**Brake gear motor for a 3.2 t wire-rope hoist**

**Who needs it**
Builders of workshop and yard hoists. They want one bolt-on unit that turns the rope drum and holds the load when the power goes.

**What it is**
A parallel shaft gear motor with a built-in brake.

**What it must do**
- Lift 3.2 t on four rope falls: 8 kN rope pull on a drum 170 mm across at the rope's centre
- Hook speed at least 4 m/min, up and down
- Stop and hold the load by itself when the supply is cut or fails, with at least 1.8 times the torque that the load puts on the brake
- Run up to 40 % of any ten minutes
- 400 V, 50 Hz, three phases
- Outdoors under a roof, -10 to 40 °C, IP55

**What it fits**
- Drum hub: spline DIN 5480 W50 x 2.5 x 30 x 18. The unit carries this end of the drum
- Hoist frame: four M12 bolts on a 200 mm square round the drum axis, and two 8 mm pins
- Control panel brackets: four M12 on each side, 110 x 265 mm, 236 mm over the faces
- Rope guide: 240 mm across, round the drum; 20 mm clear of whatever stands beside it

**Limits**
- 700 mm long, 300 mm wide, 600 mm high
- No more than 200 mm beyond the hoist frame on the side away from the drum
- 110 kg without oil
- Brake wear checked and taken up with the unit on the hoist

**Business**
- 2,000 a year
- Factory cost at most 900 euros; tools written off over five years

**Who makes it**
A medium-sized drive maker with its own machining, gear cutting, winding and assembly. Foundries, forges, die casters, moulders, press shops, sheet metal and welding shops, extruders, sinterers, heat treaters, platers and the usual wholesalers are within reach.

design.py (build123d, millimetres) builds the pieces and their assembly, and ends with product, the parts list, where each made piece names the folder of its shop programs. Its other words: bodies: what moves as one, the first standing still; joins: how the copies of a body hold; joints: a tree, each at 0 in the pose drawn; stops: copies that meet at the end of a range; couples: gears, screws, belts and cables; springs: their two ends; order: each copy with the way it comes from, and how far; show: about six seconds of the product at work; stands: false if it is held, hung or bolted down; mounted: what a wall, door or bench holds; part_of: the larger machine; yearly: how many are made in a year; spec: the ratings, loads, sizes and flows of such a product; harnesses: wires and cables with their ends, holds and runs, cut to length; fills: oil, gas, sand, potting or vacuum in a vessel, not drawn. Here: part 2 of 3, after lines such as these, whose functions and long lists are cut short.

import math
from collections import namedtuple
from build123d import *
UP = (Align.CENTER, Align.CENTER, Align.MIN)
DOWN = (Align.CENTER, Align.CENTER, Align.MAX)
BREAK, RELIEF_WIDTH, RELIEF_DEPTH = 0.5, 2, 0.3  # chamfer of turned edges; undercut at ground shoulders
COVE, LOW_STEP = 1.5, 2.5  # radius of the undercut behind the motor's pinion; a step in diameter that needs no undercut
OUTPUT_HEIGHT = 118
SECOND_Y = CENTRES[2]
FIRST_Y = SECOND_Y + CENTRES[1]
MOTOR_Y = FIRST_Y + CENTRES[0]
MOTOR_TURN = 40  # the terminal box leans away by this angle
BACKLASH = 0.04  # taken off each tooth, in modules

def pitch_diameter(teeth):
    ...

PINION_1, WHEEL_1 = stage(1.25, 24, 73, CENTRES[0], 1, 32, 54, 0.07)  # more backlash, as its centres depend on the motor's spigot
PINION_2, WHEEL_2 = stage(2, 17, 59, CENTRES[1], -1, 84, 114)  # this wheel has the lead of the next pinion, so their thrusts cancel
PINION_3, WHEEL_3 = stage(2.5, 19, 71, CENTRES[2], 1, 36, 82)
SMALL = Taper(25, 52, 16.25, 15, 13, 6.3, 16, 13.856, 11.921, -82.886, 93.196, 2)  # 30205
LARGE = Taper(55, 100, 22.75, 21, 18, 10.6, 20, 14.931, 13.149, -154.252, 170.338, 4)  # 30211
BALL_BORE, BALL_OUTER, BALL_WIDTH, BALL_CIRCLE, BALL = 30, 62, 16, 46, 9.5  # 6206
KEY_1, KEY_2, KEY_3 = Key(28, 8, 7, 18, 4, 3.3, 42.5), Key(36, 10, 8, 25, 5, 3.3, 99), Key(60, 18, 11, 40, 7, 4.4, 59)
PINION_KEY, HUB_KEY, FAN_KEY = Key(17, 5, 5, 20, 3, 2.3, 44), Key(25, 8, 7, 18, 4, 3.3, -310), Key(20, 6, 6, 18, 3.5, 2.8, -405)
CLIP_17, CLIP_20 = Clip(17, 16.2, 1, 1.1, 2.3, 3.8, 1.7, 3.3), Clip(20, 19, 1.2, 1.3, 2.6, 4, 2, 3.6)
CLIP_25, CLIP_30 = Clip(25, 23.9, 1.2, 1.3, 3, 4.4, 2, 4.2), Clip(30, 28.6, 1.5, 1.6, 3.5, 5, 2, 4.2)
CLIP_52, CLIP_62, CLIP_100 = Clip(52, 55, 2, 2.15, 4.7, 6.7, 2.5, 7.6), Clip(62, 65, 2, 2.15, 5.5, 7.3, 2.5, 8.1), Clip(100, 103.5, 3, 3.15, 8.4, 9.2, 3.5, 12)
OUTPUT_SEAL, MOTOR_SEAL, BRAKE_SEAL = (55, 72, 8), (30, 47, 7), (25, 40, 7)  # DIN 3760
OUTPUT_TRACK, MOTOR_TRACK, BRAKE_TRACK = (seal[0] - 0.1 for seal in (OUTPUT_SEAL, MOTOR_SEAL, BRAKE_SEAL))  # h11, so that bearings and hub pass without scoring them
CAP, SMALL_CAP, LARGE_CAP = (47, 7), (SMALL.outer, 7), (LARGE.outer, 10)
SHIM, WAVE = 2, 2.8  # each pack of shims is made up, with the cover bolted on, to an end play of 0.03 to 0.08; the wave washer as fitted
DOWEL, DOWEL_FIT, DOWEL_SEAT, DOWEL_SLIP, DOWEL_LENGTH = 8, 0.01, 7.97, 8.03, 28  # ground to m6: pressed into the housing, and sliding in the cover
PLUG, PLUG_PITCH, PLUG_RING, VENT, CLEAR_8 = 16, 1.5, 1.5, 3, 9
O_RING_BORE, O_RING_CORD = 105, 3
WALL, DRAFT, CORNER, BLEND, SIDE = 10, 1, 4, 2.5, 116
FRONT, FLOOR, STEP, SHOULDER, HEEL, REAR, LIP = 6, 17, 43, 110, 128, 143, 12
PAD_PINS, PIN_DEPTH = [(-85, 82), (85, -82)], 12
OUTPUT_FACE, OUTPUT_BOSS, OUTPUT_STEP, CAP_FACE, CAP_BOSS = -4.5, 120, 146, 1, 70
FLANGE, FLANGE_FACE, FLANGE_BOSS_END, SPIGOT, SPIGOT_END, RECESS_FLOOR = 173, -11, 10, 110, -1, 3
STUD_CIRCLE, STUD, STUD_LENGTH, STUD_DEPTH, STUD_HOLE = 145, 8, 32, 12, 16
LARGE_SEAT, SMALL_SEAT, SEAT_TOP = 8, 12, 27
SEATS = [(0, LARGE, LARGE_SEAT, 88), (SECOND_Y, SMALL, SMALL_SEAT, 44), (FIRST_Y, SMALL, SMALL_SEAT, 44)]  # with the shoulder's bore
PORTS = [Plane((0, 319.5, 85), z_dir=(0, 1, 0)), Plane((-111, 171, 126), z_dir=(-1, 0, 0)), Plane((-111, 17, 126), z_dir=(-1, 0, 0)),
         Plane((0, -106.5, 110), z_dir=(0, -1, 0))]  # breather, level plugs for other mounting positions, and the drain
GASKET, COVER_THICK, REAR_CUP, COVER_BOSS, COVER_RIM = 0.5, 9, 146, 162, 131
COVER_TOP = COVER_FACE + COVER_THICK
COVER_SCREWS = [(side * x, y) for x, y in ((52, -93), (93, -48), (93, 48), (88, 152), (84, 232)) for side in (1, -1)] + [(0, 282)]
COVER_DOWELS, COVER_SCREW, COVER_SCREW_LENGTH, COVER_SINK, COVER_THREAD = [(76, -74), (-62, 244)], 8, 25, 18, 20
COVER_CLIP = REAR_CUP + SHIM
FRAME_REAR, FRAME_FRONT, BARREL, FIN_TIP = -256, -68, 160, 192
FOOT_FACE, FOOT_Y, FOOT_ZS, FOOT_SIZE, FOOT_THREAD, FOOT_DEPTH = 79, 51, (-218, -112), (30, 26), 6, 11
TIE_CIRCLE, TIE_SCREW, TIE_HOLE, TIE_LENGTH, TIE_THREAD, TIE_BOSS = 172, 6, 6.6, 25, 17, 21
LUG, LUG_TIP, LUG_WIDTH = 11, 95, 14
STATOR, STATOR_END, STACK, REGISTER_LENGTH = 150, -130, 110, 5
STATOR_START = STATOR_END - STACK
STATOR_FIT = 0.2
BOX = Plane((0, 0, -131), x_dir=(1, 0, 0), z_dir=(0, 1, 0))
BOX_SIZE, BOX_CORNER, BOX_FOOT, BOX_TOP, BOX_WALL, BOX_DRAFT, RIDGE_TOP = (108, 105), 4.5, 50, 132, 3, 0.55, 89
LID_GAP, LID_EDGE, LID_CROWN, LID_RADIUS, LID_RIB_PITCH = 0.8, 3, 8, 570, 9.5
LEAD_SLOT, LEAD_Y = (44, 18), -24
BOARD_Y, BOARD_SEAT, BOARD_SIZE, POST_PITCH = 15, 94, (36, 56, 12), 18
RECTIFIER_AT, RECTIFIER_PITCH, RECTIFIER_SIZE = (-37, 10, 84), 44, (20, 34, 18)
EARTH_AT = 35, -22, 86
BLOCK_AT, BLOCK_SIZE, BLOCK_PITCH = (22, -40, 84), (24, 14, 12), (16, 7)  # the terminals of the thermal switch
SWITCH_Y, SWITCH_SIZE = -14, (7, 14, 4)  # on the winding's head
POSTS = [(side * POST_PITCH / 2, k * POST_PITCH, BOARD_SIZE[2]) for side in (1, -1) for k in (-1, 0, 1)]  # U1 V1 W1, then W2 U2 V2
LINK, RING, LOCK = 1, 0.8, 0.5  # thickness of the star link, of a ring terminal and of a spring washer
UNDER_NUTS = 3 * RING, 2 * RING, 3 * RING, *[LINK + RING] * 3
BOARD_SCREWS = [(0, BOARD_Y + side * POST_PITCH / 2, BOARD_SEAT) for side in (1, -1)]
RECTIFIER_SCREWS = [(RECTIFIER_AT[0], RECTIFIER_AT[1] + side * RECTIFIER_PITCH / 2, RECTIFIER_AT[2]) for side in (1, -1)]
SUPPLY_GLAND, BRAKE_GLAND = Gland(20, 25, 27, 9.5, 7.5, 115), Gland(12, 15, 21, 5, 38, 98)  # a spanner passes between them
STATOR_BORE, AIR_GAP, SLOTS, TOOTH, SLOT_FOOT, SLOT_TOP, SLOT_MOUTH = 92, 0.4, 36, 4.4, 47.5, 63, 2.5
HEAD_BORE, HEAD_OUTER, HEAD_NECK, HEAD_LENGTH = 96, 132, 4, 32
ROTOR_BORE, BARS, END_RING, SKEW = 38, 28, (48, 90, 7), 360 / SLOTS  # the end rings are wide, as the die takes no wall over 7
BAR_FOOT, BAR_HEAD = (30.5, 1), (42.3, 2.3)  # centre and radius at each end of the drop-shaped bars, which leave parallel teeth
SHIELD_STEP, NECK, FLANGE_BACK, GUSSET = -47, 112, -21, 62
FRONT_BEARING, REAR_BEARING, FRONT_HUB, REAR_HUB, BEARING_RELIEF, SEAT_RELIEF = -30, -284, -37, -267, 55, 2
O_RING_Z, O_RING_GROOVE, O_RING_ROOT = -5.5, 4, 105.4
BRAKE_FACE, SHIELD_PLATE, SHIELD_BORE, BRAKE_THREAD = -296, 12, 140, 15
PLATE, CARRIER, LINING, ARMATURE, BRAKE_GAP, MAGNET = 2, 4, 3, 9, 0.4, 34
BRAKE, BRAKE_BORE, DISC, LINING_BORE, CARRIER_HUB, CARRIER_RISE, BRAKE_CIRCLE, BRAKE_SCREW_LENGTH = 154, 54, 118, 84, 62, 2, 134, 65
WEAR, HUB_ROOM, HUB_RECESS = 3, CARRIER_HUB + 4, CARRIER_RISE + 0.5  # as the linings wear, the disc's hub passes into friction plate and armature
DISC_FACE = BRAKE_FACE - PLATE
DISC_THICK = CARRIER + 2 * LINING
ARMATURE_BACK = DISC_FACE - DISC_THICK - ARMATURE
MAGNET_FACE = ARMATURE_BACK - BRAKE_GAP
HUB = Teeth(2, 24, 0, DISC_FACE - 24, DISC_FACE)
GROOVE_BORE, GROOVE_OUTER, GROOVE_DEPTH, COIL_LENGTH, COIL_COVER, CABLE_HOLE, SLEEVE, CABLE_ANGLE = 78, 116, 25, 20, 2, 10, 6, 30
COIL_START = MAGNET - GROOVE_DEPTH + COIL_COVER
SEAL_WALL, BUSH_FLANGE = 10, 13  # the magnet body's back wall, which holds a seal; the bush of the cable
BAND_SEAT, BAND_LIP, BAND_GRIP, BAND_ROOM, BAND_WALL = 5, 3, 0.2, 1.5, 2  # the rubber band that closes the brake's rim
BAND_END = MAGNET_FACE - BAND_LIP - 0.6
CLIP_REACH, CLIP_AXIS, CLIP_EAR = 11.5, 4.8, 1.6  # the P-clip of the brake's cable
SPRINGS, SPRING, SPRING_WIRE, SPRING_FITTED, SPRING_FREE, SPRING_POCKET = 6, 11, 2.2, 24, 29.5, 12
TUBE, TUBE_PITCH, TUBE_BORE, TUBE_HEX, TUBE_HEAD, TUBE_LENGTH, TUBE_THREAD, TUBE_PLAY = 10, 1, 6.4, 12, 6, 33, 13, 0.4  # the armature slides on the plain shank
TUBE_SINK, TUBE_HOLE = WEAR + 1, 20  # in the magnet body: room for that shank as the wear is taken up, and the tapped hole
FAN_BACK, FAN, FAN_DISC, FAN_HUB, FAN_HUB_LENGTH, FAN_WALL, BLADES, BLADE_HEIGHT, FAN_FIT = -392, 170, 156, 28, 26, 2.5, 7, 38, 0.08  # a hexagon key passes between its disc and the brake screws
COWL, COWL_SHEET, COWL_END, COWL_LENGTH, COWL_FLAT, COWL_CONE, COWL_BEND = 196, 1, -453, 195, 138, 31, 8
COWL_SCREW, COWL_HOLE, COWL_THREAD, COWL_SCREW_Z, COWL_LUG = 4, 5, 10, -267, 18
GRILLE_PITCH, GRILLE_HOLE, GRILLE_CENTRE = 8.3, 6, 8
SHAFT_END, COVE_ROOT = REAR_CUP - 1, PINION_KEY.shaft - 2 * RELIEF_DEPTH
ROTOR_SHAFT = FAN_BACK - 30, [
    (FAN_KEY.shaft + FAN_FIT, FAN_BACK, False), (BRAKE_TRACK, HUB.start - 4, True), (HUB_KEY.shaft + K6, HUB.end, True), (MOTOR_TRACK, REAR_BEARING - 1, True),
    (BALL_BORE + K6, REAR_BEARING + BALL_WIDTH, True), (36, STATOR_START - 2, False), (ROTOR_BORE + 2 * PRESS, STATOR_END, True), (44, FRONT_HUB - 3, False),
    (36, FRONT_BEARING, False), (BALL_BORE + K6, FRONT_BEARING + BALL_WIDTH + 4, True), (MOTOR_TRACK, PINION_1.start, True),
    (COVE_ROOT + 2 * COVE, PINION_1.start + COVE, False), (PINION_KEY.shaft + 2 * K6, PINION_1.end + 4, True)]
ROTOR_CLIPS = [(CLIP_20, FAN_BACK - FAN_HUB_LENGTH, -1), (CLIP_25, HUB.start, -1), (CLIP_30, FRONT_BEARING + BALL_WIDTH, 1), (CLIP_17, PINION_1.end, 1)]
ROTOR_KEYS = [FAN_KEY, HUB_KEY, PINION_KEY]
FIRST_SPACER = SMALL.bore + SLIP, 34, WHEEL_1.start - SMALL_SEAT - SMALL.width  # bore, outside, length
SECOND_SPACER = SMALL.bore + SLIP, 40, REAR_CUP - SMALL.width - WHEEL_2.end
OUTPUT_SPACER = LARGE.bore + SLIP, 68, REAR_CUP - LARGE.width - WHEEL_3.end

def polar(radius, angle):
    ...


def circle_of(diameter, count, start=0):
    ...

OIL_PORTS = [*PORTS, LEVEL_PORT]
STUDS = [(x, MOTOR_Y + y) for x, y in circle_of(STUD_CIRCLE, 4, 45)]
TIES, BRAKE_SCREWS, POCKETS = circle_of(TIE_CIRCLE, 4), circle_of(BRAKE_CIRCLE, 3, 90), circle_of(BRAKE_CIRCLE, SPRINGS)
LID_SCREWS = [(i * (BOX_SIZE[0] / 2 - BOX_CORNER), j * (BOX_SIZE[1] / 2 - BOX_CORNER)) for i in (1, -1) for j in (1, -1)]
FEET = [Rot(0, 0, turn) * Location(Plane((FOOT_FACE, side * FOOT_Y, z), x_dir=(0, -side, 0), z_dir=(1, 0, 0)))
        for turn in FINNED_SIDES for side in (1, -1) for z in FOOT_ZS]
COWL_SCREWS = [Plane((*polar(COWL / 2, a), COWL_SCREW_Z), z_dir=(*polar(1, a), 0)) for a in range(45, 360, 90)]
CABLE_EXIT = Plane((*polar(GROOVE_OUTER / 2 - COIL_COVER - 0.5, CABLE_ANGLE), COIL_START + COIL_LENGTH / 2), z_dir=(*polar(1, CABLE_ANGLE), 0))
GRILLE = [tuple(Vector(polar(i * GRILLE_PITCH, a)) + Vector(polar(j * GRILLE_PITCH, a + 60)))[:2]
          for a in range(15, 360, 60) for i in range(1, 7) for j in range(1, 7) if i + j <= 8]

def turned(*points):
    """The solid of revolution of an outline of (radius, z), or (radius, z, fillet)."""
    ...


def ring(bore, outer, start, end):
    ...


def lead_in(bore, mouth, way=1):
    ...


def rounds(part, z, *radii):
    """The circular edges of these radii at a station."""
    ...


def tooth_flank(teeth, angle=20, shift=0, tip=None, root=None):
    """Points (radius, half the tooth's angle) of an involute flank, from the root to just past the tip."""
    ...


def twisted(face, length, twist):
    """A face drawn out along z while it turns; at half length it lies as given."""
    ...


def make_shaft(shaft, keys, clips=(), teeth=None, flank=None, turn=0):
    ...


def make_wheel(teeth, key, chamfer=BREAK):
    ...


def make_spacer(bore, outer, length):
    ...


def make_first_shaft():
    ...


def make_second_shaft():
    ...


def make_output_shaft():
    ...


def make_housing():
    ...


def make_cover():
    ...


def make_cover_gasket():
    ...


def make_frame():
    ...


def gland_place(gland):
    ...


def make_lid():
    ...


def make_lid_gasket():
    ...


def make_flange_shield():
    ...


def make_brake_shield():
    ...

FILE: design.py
def stator_slots():
    foot, top = ((2 * math.pi * r / SLOTS - TOOTH) / 2 for r in (SLOT_FOOT, SLOT_TOP))
    with BuildSketch() as slots:
        with PolarLocations(0, SLOTS):
            Polygon((SLOT_FOOT, -foot), (SLOT_TOP - 1.5, -top), (SLOT_TOP, 1.5 - top), (SLOT_TOP, top - 1.5), (SLOT_TOP - 1.5, top), (SLOT_FOOT, foot), align=None)
    return slots.sketch


def make_stator_stack(stock=0):
    with BuildPart() as stack:
        with BuildSketch():
            Circle((STATOR + STATOR_FIT) / 2 + stock)
            Circle(STATOR_BORE / 2, mode=Mode.SUBTRACT)
            add(stator_slots(), mode=Mode.SUBTRACT)
            with PolarLocations(STATOR_BORE / 2, SLOTS):
                Rectangle(4, SLOT_MOUTH, mode=Mode.SUBTRACT)
        extrude(amount=STACK)
    return stack.part


def make_winding():
    with BuildPart() as winding:  # the slot liners and wedges are part of its room
        extrude(Pos(0, 0, -HEAD_NECK) * stator_slots(), STACK + 2 * HEAD_NECK)
        with BuildSketch(Plane.XZ):
            for z in -(HEAD_LENGTH + HEAD_NECK) / 2, STACK + (HEAD_LENGTH + HEAD_NECK) / 2:
                with Locations(((HEAD_BORE + HEAD_OUTER) / 4 - 0.5, z)):
                    RectangleRounded((HEAD_OUTER - HEAD_BORE) / 2 + 1, HEAD_LENGTH - HEAD_NECK + 2, 3)
        revolve(axis=Axis.Z)
    return winding.part


def rotor_bars():
    (inner, small), (outer, large) = BAR_FOOT, BAR_HEAD
    wrap = 90 + math.degrees(math.asin((large - small) / (outer - inner)))
    with BuildLine() as bar:
        head, foot = CenterArc((outer, 0), large, -wrap, 2 * wrap), CenterArc((inner, 0), small, wrap, 360 - 2 * wrap)
        Line(head @ 1, foot @ 0)
        Line(foot @ 1, head @ 0)
    one = twisted(Face(bar.wire()), STACK, SKEW)
    return [one.rotate(Axis.Z, 360 * k / BARS) for k in range(BARS)]


def make_rotor_stack(stock=0):
    with BuildPart() as stack:
        add(ring(ROTOR_BORE - 2 * stock, STATOR_BORE - 2 * AIR_GAP + 2 * stock, 0, STACK))
        add(rotor_bars(), mode=Mode.SUBTRACT)
    return stack.part


def end_rings():
    bore, outer, thick = END_RING
    return [turned((bore / 2, z), (outer / 2, z), (outer / 2 - 0.5, z + way * thick), (bore / 2 + 0.5, z + way * thick)) for z, way in ((0, -1), (STACK, 1))]


def make_cage():
    with BuildPart() as cage:
        add(end_rings() + rotor_bars())
    return cage.part


def make_rotor_shaft():
    with BuildPart() as shaft:
        add(make_shaft(ROTOR_SHAFT, ROTOR_KEYS, ROTOR_CLIPS))
        with BuildSketch(Plane.XZ):
            with Locations((COVE_ROOT / 2, PINION_1.start)):
                SlotOverall(6 * COVE, 2 * COVE, align=Align.MIN)
        revolve(axis=Axis.Z, mode=Mode.SUBTRACT)
    return shaft.part


# Brake, fan and cowl
def make_brake_plate(thick, bore, hole):
    with BuildPart() as plate:
        with BuildSketch():
            Circle(BRAKE / 2)
            Circle(bore / 2, mode=Mode.SUBTRACT)
            with Locations(*BRAKE_SCREWS):
                Circle(hole / 2, mode=Mode.SUBTRACT)
        extrude(amount=thick)
    return plate.part


def make_armature():
    with BuildPart() as armature:
        add(make_brake_plate(ARMATURE, BRAKE_BORE, TUBE + TUBE_PLAY))
        add(ring(0, HUB_ROOM, ARMATURE - HUB_RECESS, ARMATURE), mode=Mode.SUBTRACT)
    return armature.part


def carrier_spline():
    """The corners of the toothed hole that slides on the hub."""
    pitch = pitch_diameter(HUB) / 2
    flank = tooth_flank(HUB._replace(backlash=-BACKLASH), root=pitch - 0.7 * HUB.module)
    tooth = [(r, -a) for r, a in flank] + flank[::-1]
    return [polar(r, a + 360 * k / HUB.count) for k in range(HUB.count) for r, a in tooth]


def make_carrier():
    with BuildPart() as carrier:
        add(ring(0, DISC, 0, CARRIER))
        add(ring(0, CARRIER_HUB, -CARRIER_RISE, CARRIER + CARRIER_RISE))
        with BuildSketch():
            Polygon(*carrier_spline(), align=None)
        extrude(amount=DISC_THICK, both=True, mode=Mode.SUBTRACT)
    return carrier.part


def make_lining():
    return ring(LINING_BORE, DISC, 0, LINING)


def cable_hole(diameter):
    """The way of the coil's leads, from the coil out through the magnet body."""
    with BuildPart() as hole:
        with Locations(CABLE_EXIT):
            Cylinder(diameter / 2, BRAKE / 4, align=UP)
    return hole.part


def make_magnet_body():
    with BuildPart() as body:
        add(ring(BRAKE_SEAL[1], BRAKE, 0, MAGNET))
        add([ring(0, BRAKE_BORE, SEAL_WALL, MAGNET), lead_in(BRAKE_SEAL[1], 0)], mode=Mode.SUBTRACT)
        chamfer(rounds(body, 0, BRAKE / 2), 2 * BREAK)
        add(ring(GROOVE_BORE, GROOVE_OUTER, MAGNET - GROOVE_DEPTH, MAGNET), mode=Mode.SUBTRACT)
        with Locations(*[(x, y, MAGNET) for x, y in POCKETS]):
            Hole(SPRING_POCKET / 2, SPRING_FITTED - BRAKE_GAP)
        with Locations(*[(x, y, MAGNET) for x, y in BRAKE_SCREWS]):
            CounterBoreHole(TUBE / 2, (TUBE + TUBE_PLAY) / 2, TUBE_SINK, TUBE_HOLE)
            Hole(TIE_HOLE / 2)
        add(cable_hole(CABLE_HOLE), mode=Mode.SUBTRACT)
    return body.part


def make_coil():
    return ring(GROOVE_BORE + 2 * COIL_COVER, GROOVE_OUTER - 2 * COIL_COVER, COIL_START, COIL_START + COIL_LENGTH)


def make_potting():
    with BuildPart() as potting:
        add(ring(GROOVE_BORE, GROOVE_OUTER, MAGNET - GROOVE_DEPTH, MAGNET - 1))
        add([make_coil(), cable_hole(SLEEVE)], mode=Mode.SUBTRACT)
    return potting.part


def make_guide_tube():
    with BuildPart() as tube:  # its end has an M10 x 1 thread, which sets the air gap
        Cylinder(TUBE / 2, TUBE_LENGTH, align=DOWN)
        chamfer(tube.edges().sort_by(Axis.Z)[0], BREAK)
        with BuildSketch():
            RegularPolygon(TUBE_HEX / 2, 6, major_radius=False)
        extrude(amount=-TUBE_HEAD)
        Hole(TUBE_BORE / 2)
    return tube.part


def make_band():
    """Its lips are drawn over the shield's seat and the magnet body, and its middle clears the armature; z = 0 is the magnet's end."""
    lip, room, length = BRAKE / 2 - BAND_GRIP, BRAKE / 2 + BAND_ROOM, BRAKE_FACE + BAND_SEAT - BAND_END
    half = [(room + BAND_WALL, 0), (lip, 0), (lip, BAND_LIP), (room, BAND_LIP + BAND_ROOM)]
    return turned(*half, *[(r, length - z) for r, z in reversed(half)])


def make_spring():
    return ring(SPRING - 2 * SPRING_WIRE, SPRING, 0, SPRING_FITTED)


def fan_moulding():
    """The disc lies under z = 0; hub and blades point to the grille. The bore has draft, and stock for the reamer."""
    with BuildPart() as fan:
        Cone(FAN_DISC / 2 - 0.1, FAN_DISC / 2, FAN_WALL, align=DOWN)
        with BuildSketch():
            Circle(FAN_HUB / 2)
            with Locations((FAN_HUB / 2 - 3, 0)):
                RectangleRounded(11, FAN_KEY.width + 7, 3)
        extrude(amount=-FAN_HUB_LENGTH, taper=DRAFT)
        with BuildPart(mode=Mode.PRIVATE) as blade:
            with BuildSketch(Plane.YZ):
                Polygon((-1.2, 0), (1.2, 0), (0.7, -BLADE_HEIGHT), (-0.7, -BLADE_HEIGHT), align=None)
            extrude(amount=FAN / 2)
            add(turned((11, 0), (FAN / 2, 0), (FAN / 2 - 2, 6 - BLADE_HEIGHT), (FAN / 2 - 8, -BLADE_HEIGHT), (45, -BLADE_HEIGHT), (11, -12)), mode=Mode.INTERSECT)
        with PolarLocations(0, BLADES, 180 / BLADES):
            add(blade.part)
        roots = [edge for edge in fan.edges().filter_by_position(Axis.Z, -FAN_WALL - 0.01, -FAN_WALL + 0.01) if edge.center().length < FAN_DISC / 2 - 1]
        fillet(roots, FAN_WALL / 2)
        with BuildSketch():
            Circle(FAN_KEY.shaft / 2 - 1)
            Rectangle(FAN_KEY.shaft / 2 + FAN_KEY.hub, FAN_KEY.width, align=(Align.MIN, Align.CENTER))
        extrude(amount=-FAN_HUB_LENGTH, taper=-DRAFT / 2, mode=Mode.SUBTRACT)
    return fan.part


def make_fan():
    with BuildPart() as fan:
        add(fan_moulding())
        Hole(FAN_KEY.shaft / 2, FAN_HUB_LENGTH)
    return fan.part


def cowl_form(inset, length=COWL_LENGTH):
    """The cowl as a solid: its outside, or its inside with the sheet as inset."""
    slope, r, bend = math.atan2(COWL_CONE, (COWL - COWL_FLAT) / 2), COWL / 2 - inset, COWL_BEND - inset
    flat, cone = COWL_FLAT / 2 - inset * math.tan(slope / 2), COWL_CONE + inset * math.tan(math.pi / 4 - slope / 2)
    return turned((0, inset), (flat, inset, bend), (r, cone, bend), (r, length), (0, length))


def make_cowl():
    with BuildPart() as cowl:
        add(cowl_form(0))
        add(cowl_form(COWL_SHEET, COWL_LENGTH + 10), mode=Mode.SUBTRACT)
        Hole(GRILLE_CENTRE / 2, 2 * COWL_SHEET)
        with Locations(*GRILLE):
            Hole(GRILLE_HOLE / 2, 2 * COWL_SHEET)
        with Locations(*[Pos(0, 0, -COWL_END) * Location(screw) for screw in COWL_SCREWS]):
            Hole(COWL_HOLE / 2, 2 * COWL_SHEET)
    return cowl.part


# Bought parts
def hexagon(across, start, end):
    with BuildPart() as part:
        with BuildSketch(Plane.XY.offset(start)):
            RegularPolygon(across / 2, 6, major_radius=False)
        extrude(amount=end - start)
    return part.part


def make_cap_screw(d, length):
    with BuildPart() as screw:
        Cylinder(d / 2, length, align=DOWN)
        Cylinder(0.75 * d + 0.5, d, align=UP)
        add(hexagon(d - 1, d / 2, d), mode=Mode.SUBTRACT)
    return screw.part


def make_sunk_screw(d, length):
    with BuildPart() as screw:
        add(turned((0, 0), (1.12 * d, 0), (d / 2, -0.62 * d), (d / 2, -length), (0, -length)))
        add(hexagon(round(0.6 * d), -0.4 * d, 0), mode=Mode.SUBTRACT)
    return screw.part


def make_button_screw():
    with BuildPart() as screw:
        add(turned((0, -TIE_LENGTH), (TIE_SCREW / 2, -TIE_LENGTH), (TIE_SCREW / 2, 0), (5.25, 0), (5.25, 0.5), (4.5, 1.7), (2.6, 3.3), (0, 3.3)))
        add(hexagon(4, 1, 4), mode=Mode.SUBTRACT)
    return screw.part


def make_pan_screw(length):
    with BuildPart() as screw:
        add(turned((0, -length), (2, -length), (2, 0), (4, 0), (4, 1.4), (2.5, 3.1), (0, 3.1)))
        with Locations((0, 0, 3.1), Location((0, 0, 3.1), 90)):
            Box(4, 0.9, 3, mode=Mode.SUBTRACT)
    return screw.part


def make_nut(d, across, high):
    with BuildPart() as nut:
        add(hexagon(across, 0, high))
        Hole(d / 2)
    return nut.part


def make_key(key):
    with BuildPart() as part:
        with BuildSketch():
            SlotOverall(key.length, key.width)
        extrude(amount=key.height)
    return part.part


def make_circlip(clip):
    inner, across = clip.groove / 2, clip.gap / 2 + clip.hole
    with BuildPart() as part:
        with BuildSketch() as flat:
            with Locations((0, 0.2 * clip.band)):
                Circle(inner + 0.8 * clip.band)
            with Locations((-across, -0.6 * inner), (across, -0.6 * inner)):
                Rectangle(2 * clip.hole, inner + clip.lug, align=(Align.CENTER, Align.MAX))
            Circle(inner + clip.lug, mode=Mode.INTERSECT)
            Circle(inner, mode=Mode.SUBTRACT)
            Rectangle(clip.gap, inner + 2 * clip.lug, align=(Align.CENTER, Align.MAX), mode=Mode.SUBTRACT)
            fillet(flat.vertices(), 0.15 * clip.band)
            with Locations(*[(x, -math.sqrt((inner + clip.lug - clip.hole) ** 2 - across**2)) for x in (across, -across)]):
                Circle(clip.hole / 2, mode=Mode.SUBTRACT)
        extrude(amount=clip.thick)
    return part.part


def make_bore_circlip(clip):
    outer, across = clip.groove / 2, clip.gap / 2 + clip.hole
    reach = outer - clip.lug + clip.hole
    turn = math.degrees(math.asin(across / reach))
    with BuildPart() as part:
        with BuildSketch() as flat:
            Circle(outer + clip.band)
            with Locations((0, -0.2 * clip.band)):
                Circle(outer - 0.8 * clip.band, mode=Mode.SUBTRACT)
            with Locations(Rot(0, 0, turn) * Pos(-clip.gap / 4, -outer)):
                Rectangle(2 * clip.hole + clip.gap / 2, 2 * clip.lug)
            mirror(about=Plane.YZ)
            Circle(outer, mode=Mode.INTERSECT)
            Rectangle(clip.gap, 2 * outer, align=(Align.CENTER, Align.MAX), mode=Mode.SUBTRACT)
            fillet(flat.vertices(), 0.2 * clip.band)
            with Locations(polar(reach, turn - 90), polar(reach, -turn - 90)):
                Circle(clip.hole / 2, mode=Mode.SUBTRACT)
        extrude(amount=clip.thick)
    return part.part


def make_cup(bearing):
    slope = math.tan(math.radians(bearing.angle))
    return turned((0.04 - bearing.apex * slope, 0), (bearing.outer / 2 - 1, 0), (bearing.outer / 2, 1), (bearing.outer / 2, bearing.cup), (0.04 + (bearing.cup - bearing.apex) * slope, bearing.cup))


def make_cone(bearing):
    """The inner ring of a taper roller bearing, with its rollers but no cage."""
    half = math.radians(bearing.angle - bearing.lean)
    slope, long, rib = math.tan(math.radians(bearing.lean) - half), 0.68 * bearing.cone, 0.12 * bearing.roller
    nose, low, high = (bearing.width - share * bearing.cone for share in (1, 0.87, 0.19))
    r_low, r_high = ((z - bearing.apex) * slope + 0.1 for z in (low, high))
    with BuildPart() as cone:
        add(turned((bearing.bore / 2, nose), (r_low + rib, nose), (r_low + rib, low), (r_low, low), (r_high, high), (r_high + 3 * rib, high), (r_high + 3 * rib, bearing.width), (bearing.bore / 2, bearing.width)))
        with Locations(*[Rot(0, 0, 360 * k / bearing.rollers) * Pos(0, 0, bearing.apex) * Rot(0, bearing.lean, 0) * Pos(0, 0, bearing.reach) for k in range(bearing.rollers)]):
            Cone((bearing.reach - long / 2) * math.tan(half), (bearing.reach + long / 2) * math.tan(half), long)
    return cone.part


def make_inner_ring():
    """The inner ring of a ball bearing, with its balls but no cage or seals."""
    with BuildPart() as inner:
        add(ring(BALL_BORE, BALL_CIRCLE - 0.6 * BALL, 0, BALL_WIDTH))
        with Locations(*[(x, y, BALL_WIDTH / 2) for x, y in circle_of(BALL_CIRCLE, 9)]):
            Sphere(BALL / 2)
    return inner.part


def make_outer_ring():
    with BuildPart() as outer:
        add(ring(BALL_CIRCLE + 0.6 * BALL, BALL_OUTER, 0, BALL_WIDTH))
        with Locations((0, 0, BALL_WIDTH / 2)):
            Torus(BALL_CIRCLE / 2, BALL / 2 + 0.02, mode=Mode.SUBTRACT)
    return outer.part


def make_seal(track, outer, width):
    """A lip seal as fitted, with its air side on z = 0; lip and rim are drawn without their interference."""
    r, h = track / 2, (outer - track) / 2
    case = [(0.93, 0), (1, 0.1), (1, 0.9), (0.93, 1), (0.76, 1), (0.72, 0.28)]
    lip = [(0.3, 0.28), (0.25, 0.42), (0.4, 0.6), (0.36, 0.88), (0.23, 0.95), (0, 0.72), (0.205, 0.28), (0.05, 0.1), (0.05, 0)]
    return turned(*[(r + a * h, b * width) for a, b in case], *[(r + a * width, b * width) for a, b in lip])


def make_bore_cap(outer, width):
    r = outer / 2
    return turned((0, 0), (r, 0), (r, width), (r - 2, width), (r - 2, 2), (0, 2))


def make_plug():
    with BuildPart() as plug:
        add(turned((0, -12), (PLUG / 2 - 1, -12), (PLUG / 2, -11), (PLUG / 2, 0), (10.5, 0), (10.5, 2.5), (10, 3), (0, 3)))
        add(hexagon(8, -4.5, 3), mode=Mode.SUBTRACT)
    return plug.part


def make_breather():
    with BuildPart() as breather:  # its filter and baffle are left out
        add(make_plug())
        Hole(VENT / 2)
    return breather.part


def make_cable_bush():
    """Its flange lies on z = 0, and its mouth is flared for the cable's bend."""
    r, bore, length = CABLE_HOLE / 2, BRAKE_GLAND.cable / 2, (BRAKE - GROOVE_OUTER) / 2
    return turned((bore, -length), (r, -length), (r, 0), (BUSH_FLANGE / 2, 0), (BUSH_FLANGE / 2, 1.5), (r - 0.5, 1.5), (bore, -length / 2))


def make_wave_washer():
    rise = (WAVE - 0.7) / 2
    rims = [Edge.make_spline([(*polar(r, a), rise * (1 + math.cos(math.radians(3 * a)))) for a in range(0, 360, 10)], periodic=True) for r in (26.15, 30.8)]
    return Solid.extrude(Face.make_surface_from_curves(*rims), (0, 0, 0.7))


def make_gland(gland):
    with BuildPart() as part:
        add(turned((0, -8), (gland.thread / 2, -8), (gland.thread / 2, 0), (gland.hexagon * 0.48, 0), (gland.hexagon * 0.48, gland.high - 4), (gland.cable / 2 + 1, gland.high), (0, gland.high)))
        add([hexagon(gland.hexagon, 1, 5), hexagon(gland.hexagon, 7, 0.65 * gland.high)])
        Hole(gland.cable / 2)
    return part.part


def make_terminal_board():
    with BuildPart() as board:
        Box(*BOARD_SIZE, align=UP)
        fillet(board.edges().filter_by(Axis.Z), 4)
        with Locations(*[(x, y - BOARD_Y, BOARD_SIZE[2]) for x, y, _ in BOARD_SCREWS]):
            CounterBoreHole(2.25, 4.25, 6)
        with Locations(*POSTS):
            Cylinder(2, 10, align=UP)
    return board.part


def make_terminal_block():
    with BuildPart() as block:
        Box(*BLOCK_SIZE, align=UP)
        with Locations((0, 0, BLOCK_SIZE[2])):
            CounterBoreHole(2.25, 4.25, 6)
    return block.part


def make_star_link():
    with BuildPart() as link:
        with BuildSketch():
            SlotCenterToCenter(2 * POST_PITCH, 9, rotation=90)
            with GridLocations(0, POST_PITCH, 1, 3):
                Circle(2.15, mode=Mode.SUBTRACT)
        extrude(amount=LINK)
    return link.part


def make_rectifier():
    with BuildPart() as rectifier:
        Box(*RECTIFIER_SIZE, align=UP)
        Box(10, RECTIFIER_PITCH + 9, 3, align=UP)
        with GridLocations(0, RECTIFIER_PITCH, 1, 2):
            Hole(2.25)
    return rectifier.part


def make_cable_clip():
    with BuildPart() as clip:
        with Locations((-CLIP_REACH, 0, 0)):
            Box(CLIP_REACH + 6, 12, CLIP_EAR, align=(Align.MIN, Align.CENTER, Align.MIN))
        with Locations((-CLIP_REACH, 0, CLIP_AXIS)):
            Cylinder(CLIP_AXIS, 12, rotation=(90, 0, 0))
            Cylinder(BRAKE_GLAND.cable / 2, 12, rotation=(90, 0, 0), mode=Mode.SUBTRACT)
        Hole(FOOT_THREAD / 2 + 0.2)
    return clip.part


# Places: the shafts lie along +x, and each is turned so that its wheel meshes with the pinion above it
def meshed(angle, pinion, wheel):
    return 90 + 180 / wheel.count - (angle + 90) * pinion.count / wheel.count


GEARBOX = Location(Plane((0, 0, OUTPUT_HEIGHT), x_dir=(0, 1, 0), z_dir=(1, 0, 0)))
MOTOR = GEARBOX * Pos(0, MOTOR_Y) * Rot(0, 0, -MOTOR_TURN)
FIRST_TURN = meshed(-MOTOR_TURN, PINION_1, WHEEL_1)
SECOND_TURN = meshed(FIRST_TURN, PINION_2, WHEEL_2)
OUTPUT_TURN = meshed(SECOND_TURN, PINION_3, WHEEL_3)
FIRST, SECOND, OUTPUT = (GEARBOX * Pos(0, y) * Rot(0, 0, turn) for y, turn in ((FIRST_Y, FIRST_TURN), (SECOND_Y, SECOND_TURN), (0, OUTPUT_TURN)))
TERMINALS = MOTOR * Location(BOX)
BOARD = TERMINALS * Pos(0, BOARD_Y, BOARD_SEAT)
RECTIFIER = TERMINALS * Pos(RECTIFIER_AT)
BLOCK, SWITCH = TERMINALS * Pos(BLOCK_AT), TERMINALS * Pos(0, SWITCH_Y, (HEAD_OUTER + SWITCH_SIZE[2]) / 2)
MAGNET_BODY = MOTOR * Pos(0, 0, MAGNET_FACE - MAGNET)
CABLE_BUSH = MAGNET_BODY * Location(CABLE_EXIT.offset((BRAKE - GROOVE_OUTER) / 2 + COIL_COVER + 0.5))
CABLE_CLIP = MOTOR * FEET[0]
FLIP = Rot(180, 0, 0)


def at(station):
    return Pos(0, 0, station)


def keyed(key):
    return Pos(key.shaft / 2 - key.depth, 0, key.at) * Rot(0, 90, 0)


def clipped(clip, face, way):
    return at(face if way > 0 else face - clip.thick)


if __name__ == "__main__":
    small_cup, small_cone, large_cup, large_cone = make_cup(SMALL), make_cone(SMALL), make_cup(LARGE), make_cone(LARGE)
    ball_inner, ball_outer = make_inner_ring(), make_outer_ring()
    small_places = [axis * end for axis in (FIRST, SECOND) for end in (at(SMALL_SEAT), at(REAR_CUP) * FLIP)]
    large_places = [OUTPUT * at(LARGE_SEAT), OUTPUT * at(REAR_CUP) * FLIP]
    ball_places = [MOTOR * at(FRONT_BEARING), MOTOR * at(REAR_BEARING)]
    dowel, plug, plug_ring = ring(0, DOWEL + DOWEL_FIT, 0, DOWEL_LENGTH), make_plug(), ring(PLUG + 0.2, 20, 0, PLUG_RING)
    cover_screw, tie_screw, lid_screw = make_sunk_screw(COVER_SCREW, COVER_SCREW_LENGTH), make_button_screw(), make_pan_screw(10)
    stud, washer, nut, post_nut = ring(0, STUD, -STUD_LENGTH, 0), ring(8.4, 16, 0, 1.6), make_nut(STUD, 13, 6.8), make_nut(4, 7, 3.2)
    brake_screw, cowl_screw, board_screw = make_cap_screw(TIE_SCREW, BRAKE_SCREW_LENGTH), make_pan_screw(8), make_pan_screw(12)
    motor_seal, small_clip, small_cap = make_seal(MOTOR_TRACK, *MOTOR_SEAL[1:]), make_bore_circlip(CLIP_52), make_bore_cap(*SMALL_CAP)
    lining, tube, spring, lock_washer = make_lining(), make_guide_tube(), make_spring(), ring(4.3, 9, 0, LOCK)
    assembly = Compound(children=[
        GEARBOX * make_housing(),  # Housing-1
        GEARBOX * make_cover(),  # Cover-1
        GEARBOX * at(REAR) * make_cover_gasket(),  # Cover gasket-1
        *[GEARBOX * Pos(x, y, COVER_TOP) * cover_screw for x, y in COVER_SCREWS],  # Cover screw
        *[GEARBOX * Pos(x, y, COVER_TOP - DOWEL_LENGTH) * dowel for x, y in COVER_DOWELS],  # Cover dowel
        *[GEARBOX * Pos(x, y, PIN_DEPTH - DOWEL_LENGTH) * dowel for x, y in PAD_PINS],  # Pad pin
        *[GEARBOX * Location(port) * plug_ring for port in OIL_PORTS],  # Plug ring
        *[GEARBOX * Location(port) * at(PLUG_RING) * plug for port in OIL_PORTS[1:]],  # Plug
        GEARBOX * Location(PORTS[0]) * at(PLUG_RING) * make_breather(),  # Breather-1
        GEARBOX * Pos(0, SECOND_Y, CAP_FACE) * make_bore_cap(*CAP),  # Bore cap-1
        GEARBOX * at(OUTPUT_FACE) * make_seal(OUTPUT_TRACK, *OUTPUT_SEAL[1:]),  # Output seal-1
        *[place * small_cup for place in small_places],  # Small cup
        *[place * small_cone for place in small_places],  # Small cone
        *[place * large_cup for place in large_places],  # Large cup
        *[place * large_cone for place in large_places],  # Large cone
        *[axis * at(REAR_CUP) * ring(SEATS[1][3], SMALL.outer - 0.2, 0, SHIM) for axis in (FIRST, SECOND)],  # Small shim
        OUTPUT * at(REAR_CUP) * ring(SEATS[0][3], LARGE.outer - 0.2, 0, SHIM),  # Large shim-1
        *[GEARBOX * Pos(0, y, COVER_CLIP) * small_clip for y in (FIRST_Y, SECOND_Y)],  # Small circlip
        GEARBOX * at(COVER_CLIP) * make_bore_circlip(CLIP_100),  # Large circlip-1
        *[GEARBOX * Pos(0, y, COVER_BOSS) * FLIP * small_cap for y in (FIRST_Y, SECOND_Y)],  # Small cap
        GEARBOX * at(COVER_BOSS) * FLIP * make_bore_cap(*LARGE_CAP),  # Large cap-1
        FIRST * make_first_shaft(),  # First pinion shaft-1
        FIRST * at(WHEEL_1.start) * make_wheel(WHEEL_1, KEY_1),  # First wheel-1
        FIRST * keyed(KEY_1) * make_key(KEY_1),  # First key-1
        FIRST * at(SMALL_SEAT + SMALL.width) * make_spacer(*FIRST_SPACER),  # First spacer-1
        SECOND * make_second_shaft(),  # Second pinion shaft-1
        SECOND * at(WHEEL_2.start) * make_wheel(WHEEL_2, KEY_2),  # Second wheel-1
        SECOND * keyed(KEY_2) * make_key(KEY_2),  # Second key-1
        SECOND * at(WHEEL_2.end) * make_spacer(*SECOND_SPACER),  # Second spacer-1
        OUTPUT * make_output_shaft(),  # Output shaft-1
        OUTPUT * at(WHEEL_3.start) * make_wheel(WHEEL_3, KEY_3),  # Output wheel-1
        OUTPUT * keyed(KEY_3) * make_key(KEY_3),  # Output key-1
        OUTPUT * at(WHEEL_3.end) * make_spacer(*OUTPUT_SPACER),  # Output spacer-1
        *[GEARBOX * Pos(x, y, FLANGE_FACE + STUD_DEPTH) * stud for x, y in STUDS],  # Stud
        *[GEARBOX * Pos(x, y, FLANGE_BACK) * FLIP * washer for x, y in STUDS],  # Stud washer
        *[GEARBOX * Pos(x, y, FLANGE_BACK - 1.6) * FLIP * nut for x, y in STUDS],  # Stud nut
        MOTOR * make_frame(),  # Motor frame-1
        MOTOR * make_flange_shield(),  # Flange shield-1
        MOTOR * make_brake_shield(),  # Brake shield-1
        *[MOTOR * Pos(x, y, 0) * end * tie_screw for end in (at(FRAME_FRONT + LUG), at(FRAME_REAR - LUG) * FLIP) for x, y in TIES],  # Shield screw
        MOTOR * at(O_RING_Z) * Torus((O_RING_BORE + O_RING_CORD) / 2, O_RING_CORD / 2),  # Flange O-ring-1
        *[MOTOR * at(z) * motor_seal for z in (SPIGOT_END - MOTOR_SEAL[2], BRAKE_FACE)],  # Motor seal
        MOTOR * at(STATOR_START) * make_stator_stack(),  # Stator stack-1
        MOTOR * at(STATOR_START) * make_winding(),  # Stator winding-1
        SWITCH * Box(*SWITCH_SIZE),  # Thermal switch-1
        MOTOR * make_rotor_shaft(),  # Rotor shaft-1
        MOTOR * at(STATOR_START) * make_rotor_stack(),  # Rotor stack-1
        MOTOR * at(STATOR_START) * make_cage(),  # Rotor cage-1
        *[place * ball_inner for place in ball_places],  # Bearing inner ring
        *[place * ball_outer for place in ball_places],  # Bearing outer ring
        MOTOR * at(REAR_BEARING - WAVE) * make_wave_washer(),  # Wave washer-1
        MOTOR * clipped(CLIP_62, FRONT_BEARING, -1) * make_bore_circlip(CLIP_62),  # Bore circlip-1
        MOTOR * clipped(*ROTOR_CLIPS[0]) * make_circlip(CLIP_20),  # Fan circlip-1
        MOTOR * clipped(*ROTOR_CLIPS[1]) * make_circlip(CLIP_25),  # Hub circlip-1
        MOTOR * clipped(*ROTOR_CLIPS[2]) * make_circlip(CLIP_30),  # Bearing circlip-1
        MOTOR * clipped(*ROTOR_CLIPS[3]) * make_circlip(CLIP_17),  # Pinion circlip-1
        MOTOR * keyed(PINION_KEY) * make_key(PINION_KEY),  # Pinion key-1
        MOTOR * keyed(HUB_KEY) * make_key(HUB_KEY),  # Hub key-1
        MOTOR * keyed(FAN_KEY) * make_key(FAN_KEY),  # Fan key-1
        MOTOR * at(PINION_1.start) * make_wheel(PINION_1, PINION_KEY, COVE),  # Motor pinion-1
        MOTOR * at(DISC_FACE) * make_brake_plate(PLATE, HUB_ROOM, TIE_HOLE),  # Friction plate-1
        MOTOR * at(HUB.start) * make_wheel(HUB, HUB_KEY),  # Brake hub-1
        MOTOR * at(DISC_FACE - LINING - CARRIER) * make_carrier(),  # Brake disc-1
        *[MOTOR * at(z) * lining for z in (DISC_FACE - LINING, DISC_FACE - DISC_THICK)],  # Brake lining
        MOTOR * at(ARMATURE_BACK) * make_armature(),  # Armature-1
        MAGNET_BODY * make_magnet_body(),  # Magnet body-1
        MAGNET_BODY * make_coil(),  # Brake coil-1
        MAGNET_BODY * make_potting(),  # Coil potting-1
        MAGNET_BODY * make_seal(BRAKE_TRACK, *BRAKE_SEAL[1:]),  # Brake seal-1
        CABLE_BUSH * make_cable_bush(),  # Cable bush-1
        MOTOR * at(BAND_END) * make_band(),  # Brake band-1
        *[MOTOR * Pos(x, y, ARMATURE_BACK - SPRING_FITTED) * spring for x, y in POCKETS],  # Brake spring
        *[MOTOR * Pos(x, y, DISC_FACE) * tube for x, y in BRAKE_SCREWS],  # Guide tube
        *[MAGNET_BODY * Pos(x, y) * FLIP * brake_screw for x, y in BRAKE_SCREWS],  # Brake screw
        MOTOR * at(FAN_BACK) * make_fan(),  # Fan-1
        MOTOR * at(COWL_END) * make_cowl(),  # Cowl-1
        *[MOTOR * Location(place) * cowl_screw for place in COWL_SCREWS],  # Cowl screw
        TERMINALS * at(BOX_TOP + LID_GAP / 2 - 0.5) * make_lid_gasket(),  # Lid gasket-1
        TERMINALS * at(BOX_TOP + LID_GAP) * make_lid(),  # Terminal lid-1
        *[TERMINALS * Pos(x, y, BOX_TOP + LID_GAP + LID_EDGE) * lid_screw for x, y in LID_SCREWS],  # Lid screw
        BOARD * make_terminal_board(),  # Terminal board-1
        BOARD * Pos(POSTS[4]) * make_star_link(),  # Star link-1
        *[BOARD * Pos(post) * at(stack) * lock_washer for post, stack in zip(POSTS, UNDER_NUTS)],  # Terminal washer
        *[BOARD * Pos(post) * at(stack + LOCK) * post_nut for post, stack in zip(POSTS, UNDER_NUTS)],  # Terminal nut
        *[TERMINALS * Pos(place) * at(6) * board_screw for place in (*BOARD_SCREWS, BLOCK_AT)],  # Board screw
        BLOCK * make_terminal_block(),  # Terminal block-1
        RECTIFIER * make_rectifier(),  # Rectifier-1
        *[TERMINALS * Pos(place) * at(3) * cowl_screw for place in RECTIFIER_SCREWS],  # Rectifier screw
        TERMINALS * Pos(EARTH_AT) * at(RING) * lock_washer,  # Earth washer-1
        TERMINALS * Pos(EARTH_AT) * at(RING + LOCK) * cowl_screw,  # Earth screw-1

        MOTOR * gland_place(SUPPLY_GLAND) * make_gland(SUPPLY_GLAND),  # Supply gland-1
        MOTOR * gland_place(BRAKE_GLAND) * make_gland(BRAKE_GLAND),  # Brake gland-1
        CABLE_CLIP * make_cable_clip(),  # Cable clip-1
        CABLE_CLIP * at(CLIP_EAR) * make_cap_screw(FOOT_THREAD, 10),  # Clip screw-1
    ])


def copies(name, *numbers):
    return [f"{name}-{n}" for n in numbers or (1,)]


def every(name, count):
    return copies(name, *range(1, count + 1))


def each(*names):
    return [f"{name}-1" for name in names]


def point(place):
    return [round(v, 3) for v in place.position]


def way(place, x=0, y=0, z=1):
    return [round(v, 5) for v in (place * Pos(x, y, z)).position - place.position]


def made(folder, material, finish):
    return {"folder": folder, "material": material, "finish": finish}


def bought(name, material, finish, grams, **more):
    return {"bought": name, "material": material, "finish": finish, "grams": grams, **more}


def male(d, pitch, start, end):
    return [{"male": True, "d": d, "pitch": pitch, "from": [0, 0, start], "to": [0, 0, end]}]


def female(d, pitch, place, depth):
    return {"male": False, "d": d, "pitch": pitch, "from": point(place), "to": point(place * at(-depth))}


def key_entry(key):
    return bought(f"parallel key DIN6885 A {key.width} x {key.height} x {key.length}, steel C45", "steel C45", "steel", round(key.width * key.height * key.length / 140, 1))


def clip_entry(clip):
    kind = "shaft circlip DIN 471" if clip.groove < clip.seat else "bore circlip DIN 472"
    return bought(f"{kind} {clip.seat} x {clip.thick}, groove {clip.groove} x {clip.slot}", "spring steel", "blackened steel", round(clip.seat * clip.band * clip.thick / 50, 1), flexible=True)


def cap_entry(cap, grams):
    return bought(f"bore sealing cap {cap[0]} x {cap[1]}, nbr", "rubber", "black rubber", grams)


def bearing_entry(number, bearing, grams):
    return bought(f"taper roller bearing {number}, {bearing.bore} x {bearing.outer} x {bearing.width}", "bearing steel 100Cr6", "ground steel", grams)


def put(names, source=None, travel=None, **more):
    return {"put": names, **({"from": source, "travel": travel} if source else {}), **more}


def hinge(name, body, y, **more):
    return {"name": name, "type": "hinge", "on": "frame", "moves": body, "at": [0, 0, OUTPUT_HEIGHT + y], "axis": [1, 0, 0], **more}


def boxed(x, y, z):
    return point(TERMINALS * Pos(x, y, z))


def end(copy, by, place, *out, **more):
    return {"on": copy, "by": by, "at": point(place), "out": way(place, *out), **more}


def post_ring(post, layer, angle):
    """A ring terminal in the stack on a post, with its wire leaving at the angle."""
    return end("Terminal board-1", "ring M4", BOARD * Pos(POSTS[post]) * at(LINK * (post > 2) + RING * layer), *polar(1, angle), 0, row=OVER_BOX)


def rectifier_clamp(x, y):
    return end("Rectifier-1", "ferrule", RECTIFIER * Pos(x, y, RECTIFIER_SIZE[2]))


def block_clamp(pole, row):
    return end("Terminal block-1", "ferrule", BLOCK * Pos(pole * BLOCK_PITCH[0] / 2, row * BLOCK_PITCH[1] / 2, BLOCK_SIZE[2]))


def in_gland(gland, z, **more):
    return {"at": point(MOTOR * gland_place(gland) * at(z)), "along": BESIDE_BOX, **more}


BLUE, GEAR_STEEL, IRON, DIE_CAST, CORE = "#2a94d8 paint", "case-hardening steel 16MnCr5", "cast iron", "aluminium A380", "electrical steel M400-50A"
BACK, AHEAD, OVER_BOX, BESIDE_BOX = [1, 0, 0], [-1, 0, 0], way(TERMINALS), way(TERMINALS, 1, 0, 0)
RATIO = WHEEL_1.count * WHEEL_2.count * WHEEL_3.count / (PINION_1.count * PINION_2.count * PINION_3.count)

# Wiring: 400 V in star. The brake's rectifier hangs on U and W, and its relay carries the current of V: as soon as the contactor opens,
# or V is lost, the relay breaks the coil's direct current, whatever voltage the turning motor keeps on its posts
LEADS = {"U1": (6, "black"), "V1": (11, "brown"), "W1": (16, "grey"), "W2": (-6, "grey"), "U2": (-11, "black"), "V2": (-16, "brown")}  # place across the slot, colour
PHASES, AMPS, POLES = list(LEADS)[:3], 6.5, {"T1": 1, "T2": -1}
WINDING_LEADS = {
    "name": "Winding leads", "after": "Star link-1",
    "ends": {**{f"{net} lead": end("Stator winding-1", "lead", TERMINALS * Pos(x, LEAD_Y, math.sqrt(HEAD_OUTER**2 / 4 - x**2))) for net, (x, _) in LEADS.items()},
             **{net: post_ring(k, 0, -50 if k < 3 else 230) for k, net in enumerate(list(LEADS)[:5])},
             "V2": rectifier_clamp(5, -12), "relay": rectifier_clamp(5, -4), "star": post_ring(5, 0, 200)},
    "runs": [*[[f"{net} lead", (56, 77, 102)[k % 3], boxed(x, LEAD_Y, 90), boxed(1.5 * x, LEAD_Y + 2, 104 + 2 * (k % 3)), net] for k, (net, (x, _)) in enumerate(list(LEADS.items())[:5])],
             ["V2 lead", 90, boxed(-16, LEAD_Y, 90), boxed(-22, LEAD_Y + 4, 120), "V2"], ["relay", 51, boxed(-30, 16, 122), boxed(-32, 27, 113), "star"]],
    "wires": [*[[net, f"{net} lead.1", f"{net}.1", f"1 mm2 silicone {colour}", AMPS] for net, (_, colour) in LEADS.items()], ["star", "relay.1", "star.1", "1 mm2 silicone brown", AMPS]]}
SWITCH_LEADS = {  # they go on, through the supply cable, into the coil circuit of the hoist's contactors
    "name": "Thermal switch leads", "after": "Star link-1",
    "ends": {**{f"{net} lead": end("Thermal switch-1", "lead", SWITCH * Pos(1.5 * pole, -SWITCH_SIZE[1] / 2), 0, -1, 0) for net, pole in POLES.items()},
             **{net: block_clamp(pole, 1) for net, pole in POLES.items()}},
    "runs": [[f"{net} lead", 78 + 2 * pole, boxed(1.5 * pole, LEAD_Y - 6, 85), boxed(12 + 6 * pole, -35, 114), net] for net, pole in POLES.items()],
    "wires": [[net, f"{net} lead.1", f"{net}.1", "0.5 mm2 silicone white", 0.3] for net in POLES]}
BRAKE_LEADS = {
    "name": "Brake leads", "after": "Cable clip-1",
    "ends": {"U1": post_ring(0, 1, 250), "W1": post_ring(2, 1, 135), **{name: rectifier_clamp(-5, 8 * k - 12) for k, name in enumerate(("ac1", "plus", "minus", "ac2"))},
             "coil": end("Brake coil-1", "lead", MAGNET_BODY * Location(CABLE_EXIT) * at(0.5)), "strip": in_gland(BRAKE_GLAND, -12, by="strip")},
    "holds": {"clip": {"by": "Cable clip-1", "at": point(CABLE_CLIP * Pos(-CLIP_REACH, 0, CLIP_AXIS)), "along": BACK}, "gland": in_gland(BRAKE_GLAND, 12, by="Brake gland-1")},
    "runs": [["U1", 75, boxed(-15, -20, 122), boxed(-38, -12, 122), "ac1"], ["W1", 70, boxed(-15, 44, 116), boxed(-38, 32, 120), "ac2"],
             {"via": ["coil", 155, *[point(MOTOR * Pos(*polar(92, a), z)) for a, z in ((CABLE_ANGLE, -310), (35, -262))], "clip"], "cover": "sleeve"},
             ["clip", 95, boxed(100, 50, 85), "gland", 24, "strip"],
             ["strip", 120, boxed(10, 30, 125), boxed(-32, 8, 126), "plus"], ["strip", 120, boxed(10, 38, 125), boxed(-32, 20, 126), "minus"]],
    "cables": [{"kind": "2x0.5 silicone cable", "d": BRAKE_GLAND.cable, "from": "coil", "to": "strip", "cores": [["B+", "1", "1", "red", 0.3], ["B-", "2", "2", "blue", 0.3]]}],
    "wires": [["U1", "U1.1", "ac1.1", "0.5 mm2 silicone black", 0.3], ["W1", "W1.1", "ac2.1", "0.5 mm2 silicone grey", 0.3],
              ["B+", "strip.1", "plus.1", "0.5 mm2 silicone red", 0.3], ["B-", "strip.2", "minus.1", "0.5 mm2 silicone blue", 0.3]]}
CORES = {**{net: (LEADS[net][1], AMPS) for net in PHASES}, "PE": ("green-yellow", 0), **{net: ("white", 0.3) for net in POLES}}
SUPPLY = {  # the end of the installer's cable; fuses, overload relay, reversing contactors and limit switches are the hoist's
    "name": "Supply", "after": "Cable clip-1",
    "ends": {"mains": {"by": "open", "at": point(MOTOR * gland_place(SUPPLY_GLAND) * at(60)), "out": way(TERMINALS, -1, 0, 0)}, "strip": in_gland(SUPPLY_GLAND, -9, by="strip"),
             **{net: post_ring(k, 2 - k % 2, 10 - 15 * k) for k, net in enumerate(PHASES)}, "PE": end("Motor frame-1", "ring M4", TERMINALS * Pos(EARTH_AT), 0, 1, 0, row=OVER_BOX),
             **{net: block_clamp(pole, -1) for net, pole in POLES.items()}},
    "holds": {"gland": in_gland(SUPPLY_GLAND, 15, by="Supply gland-1")},
    "runs": [["mains", 45, "gland", 24, "strip"], *[["strip", length, net] for net, length in zip(CORES, (28, 27, 36, 45, 70, 75))]],
    "cables": [{"kind": "6x1.5 cable", "d": SUPPLY_GLAND.cable, "from": "mains", "to": "strip",
                "cores": [[net, str(k), str(k), colour, amps] for k, (net, (colour, amps)) in enumerate(CORES.items(), 1)]}],
    "wires": [[net, f"strip.{k}", f"{net}.1", f"1.5 mm2 {colour}", amps] for k, (net, (colour, amps)) in enumerate(CORES.items(), 1)]}

product = {
    "name": "Parallel shaft gear motor",
    "yearly": 2000,
    "pieces": {
        "Housing": {**made("housing", "ductile iron", BLUE), "threads": [female(STUD, 1.25, Pos(x, y, FLANGE_FACE) * FLIP, STUD_HOLE - 2) for x, y in STUDS]},
        "Cover": made("cover", IRON, BLUE),
        "Cover gasket": made("cover_gasket", "aramid paper", "grey card"),
        "First pinion shaft": made("first_shaft", GEAR_STEEL, "ground steel"),
        "Second pinion shaft": made("second_shaft", GEAR_STEEL, "ground steel"),
        "Output shaft": made("output_shaft", "alloy steel 42CrMo4", "blackened steel"),
        "Motor pinion": made("motor_pinion", GEAR_STEEL, "steel"),
        "First wheel": made("first_wheel", GEAR_STEEL, "steel"),
        "Second wheel": made("second_wheel", GEAR_STEEL, "steel"),
        "Output wheel": made("output_wheel", GEAR_STEEL, "steel"),
        "First spacer": made("first_spacer", "steel C45", "steel"),
        "Second spacer": made("second_spacer", "steel C45", "steel"),
        "Output spacer": made("output_spacer", "steel C45", "steel"),
        "Motor frame": made("motor_frame", DIE_CAST, BLUE),
        "Terminal lid": made("terminal_lid", DIE_CAST, BLUE),
        "Lid gasket": made("lid_gasket", "rubber NBR", "black rubber"),
        "Flange shield": made("flange_shield", IRON, BLUE),
        "Brake shield": made("brake_shield", IRON, BLUE),
        "Stator stack": made("stator_stack", CORE, "steel"),
        "Stator winding": made("stator_winding", "copper winding", "copper"),
        "Rotor shaft": made("rotor_shaft", "steel C45", "ground steel"),
        "Rotor stack": made("rotor_stack", CORE, "steel"),
        "Rotor cage": made("rotor_cage", DIE_CAST, "aluminium"),
        "Friction plate": made("friction_plate", "stainless steel 420", "stainless steel"),
        "Brake hub": made("brake_hub", "steel C45", "steel"),
        "Brake disc": made("brake_disc", "aluminium 6061-T6", "aluminium"),
        "Brake lining": made("brake_lining", "bakelite", "dark brown plastic"),  # a resin-bonded friction material with a coefficient of 0.35
        "Armature": made("armature", "mild steel S235", "chrome"),
        "Magnet body": {**made("magnet_body", "mild steel S235", "zinc steel"), "threads": [female(TUBE, TUBE_PITCH, Pos(x, y, MAGNET - TUBE_SINK), TUBE_HOLE - TUBE_SINK - 2) for x, y in BRAKE_SCREWS]},
        "Brake coil": made("brake_coil", "copper winding", "copper"),
        "Coil potting": made("coil_potting", "cast epoxy", "black plastic"),
        "Brake spring": made("brake_spring", "spring steel", "steel"),
        "Guide tube": {**made("guide_tube", "free-cutting steel 11SMnPb30", "zinc steel"), "threads": male(TUBE, TUBE_PITCH, -TUBE_LENGTH, -TUBE_LENGTH + TUBE_THREAD - 1)},
        "Brake band": made("brake_band", "rubber NBR", "black rubber"),
        "Fan": made("fan", "PP-GF30", "black plastic"),
        "Cowl": made("cowl", "steel DC01", BLUE),
        "Small cup": bearing_entry(30205, SMALL, 50),
        "Small cone": bearing_entry(30205, SMALL, 100),
        "Large cup": bearing_entry(30211, LARGE, 231),
        "Large cone": bearing_entry(30211, LARGE, 469),
        "Bearing inner ring": bought("deep groove ball bearing 6206-2RS, 30 x 62 x 16, sealed and greased", "bearing steel 100Cr6", "ground steel", 95),
        "Bearing outer ring": bought("deep groove ball bearing 6206-2RS, 30 x 62 x 16, sealed and greased", "bearing steel 100Cr6", "ground steel", 105),
        "Small shim": bought("pack of steel shim rings 44 x 52, 1.5 to 2.5 thick in steps of 0.05", "spring steel", "steel", 9.2),
        "Large shim": bought("pack of steel shim rings 88 x 100, 1.5 to 2.5 thick in steps of 0.05", "spring steel", "steel", 27),
        "Wave washer": bought("wave spring washer for bearing 6206, 61.6 x 52.3 x 0.7, 120 N", "spring steel", "steel", 4.6, flexible=True),
        "Output seal": bought("rotary shaft seal 55 x 72 x 8, type A, nbr", "rubber", "black rubber", 30),
        "Motor seal": bought("rotary shaft seal 30 x 47 x 7, type A, nbr", "rubber", "black rubber", 16),
        "Brake seal": bought("rotary shaft seal 25 x 40 x 7, type A, nbr", "rubber", "black rubber", 12),
        "Bore cap": cap_entry(CAP, 14), "Small cap": cap_entry(SMALL_CAP, 17), "Large cap": cap_entry(LARGE_CAP, 65),
        "Flange O-ring": {"bought": f"ORING {O_RING_BORE}x{O_RING_CORD}"},
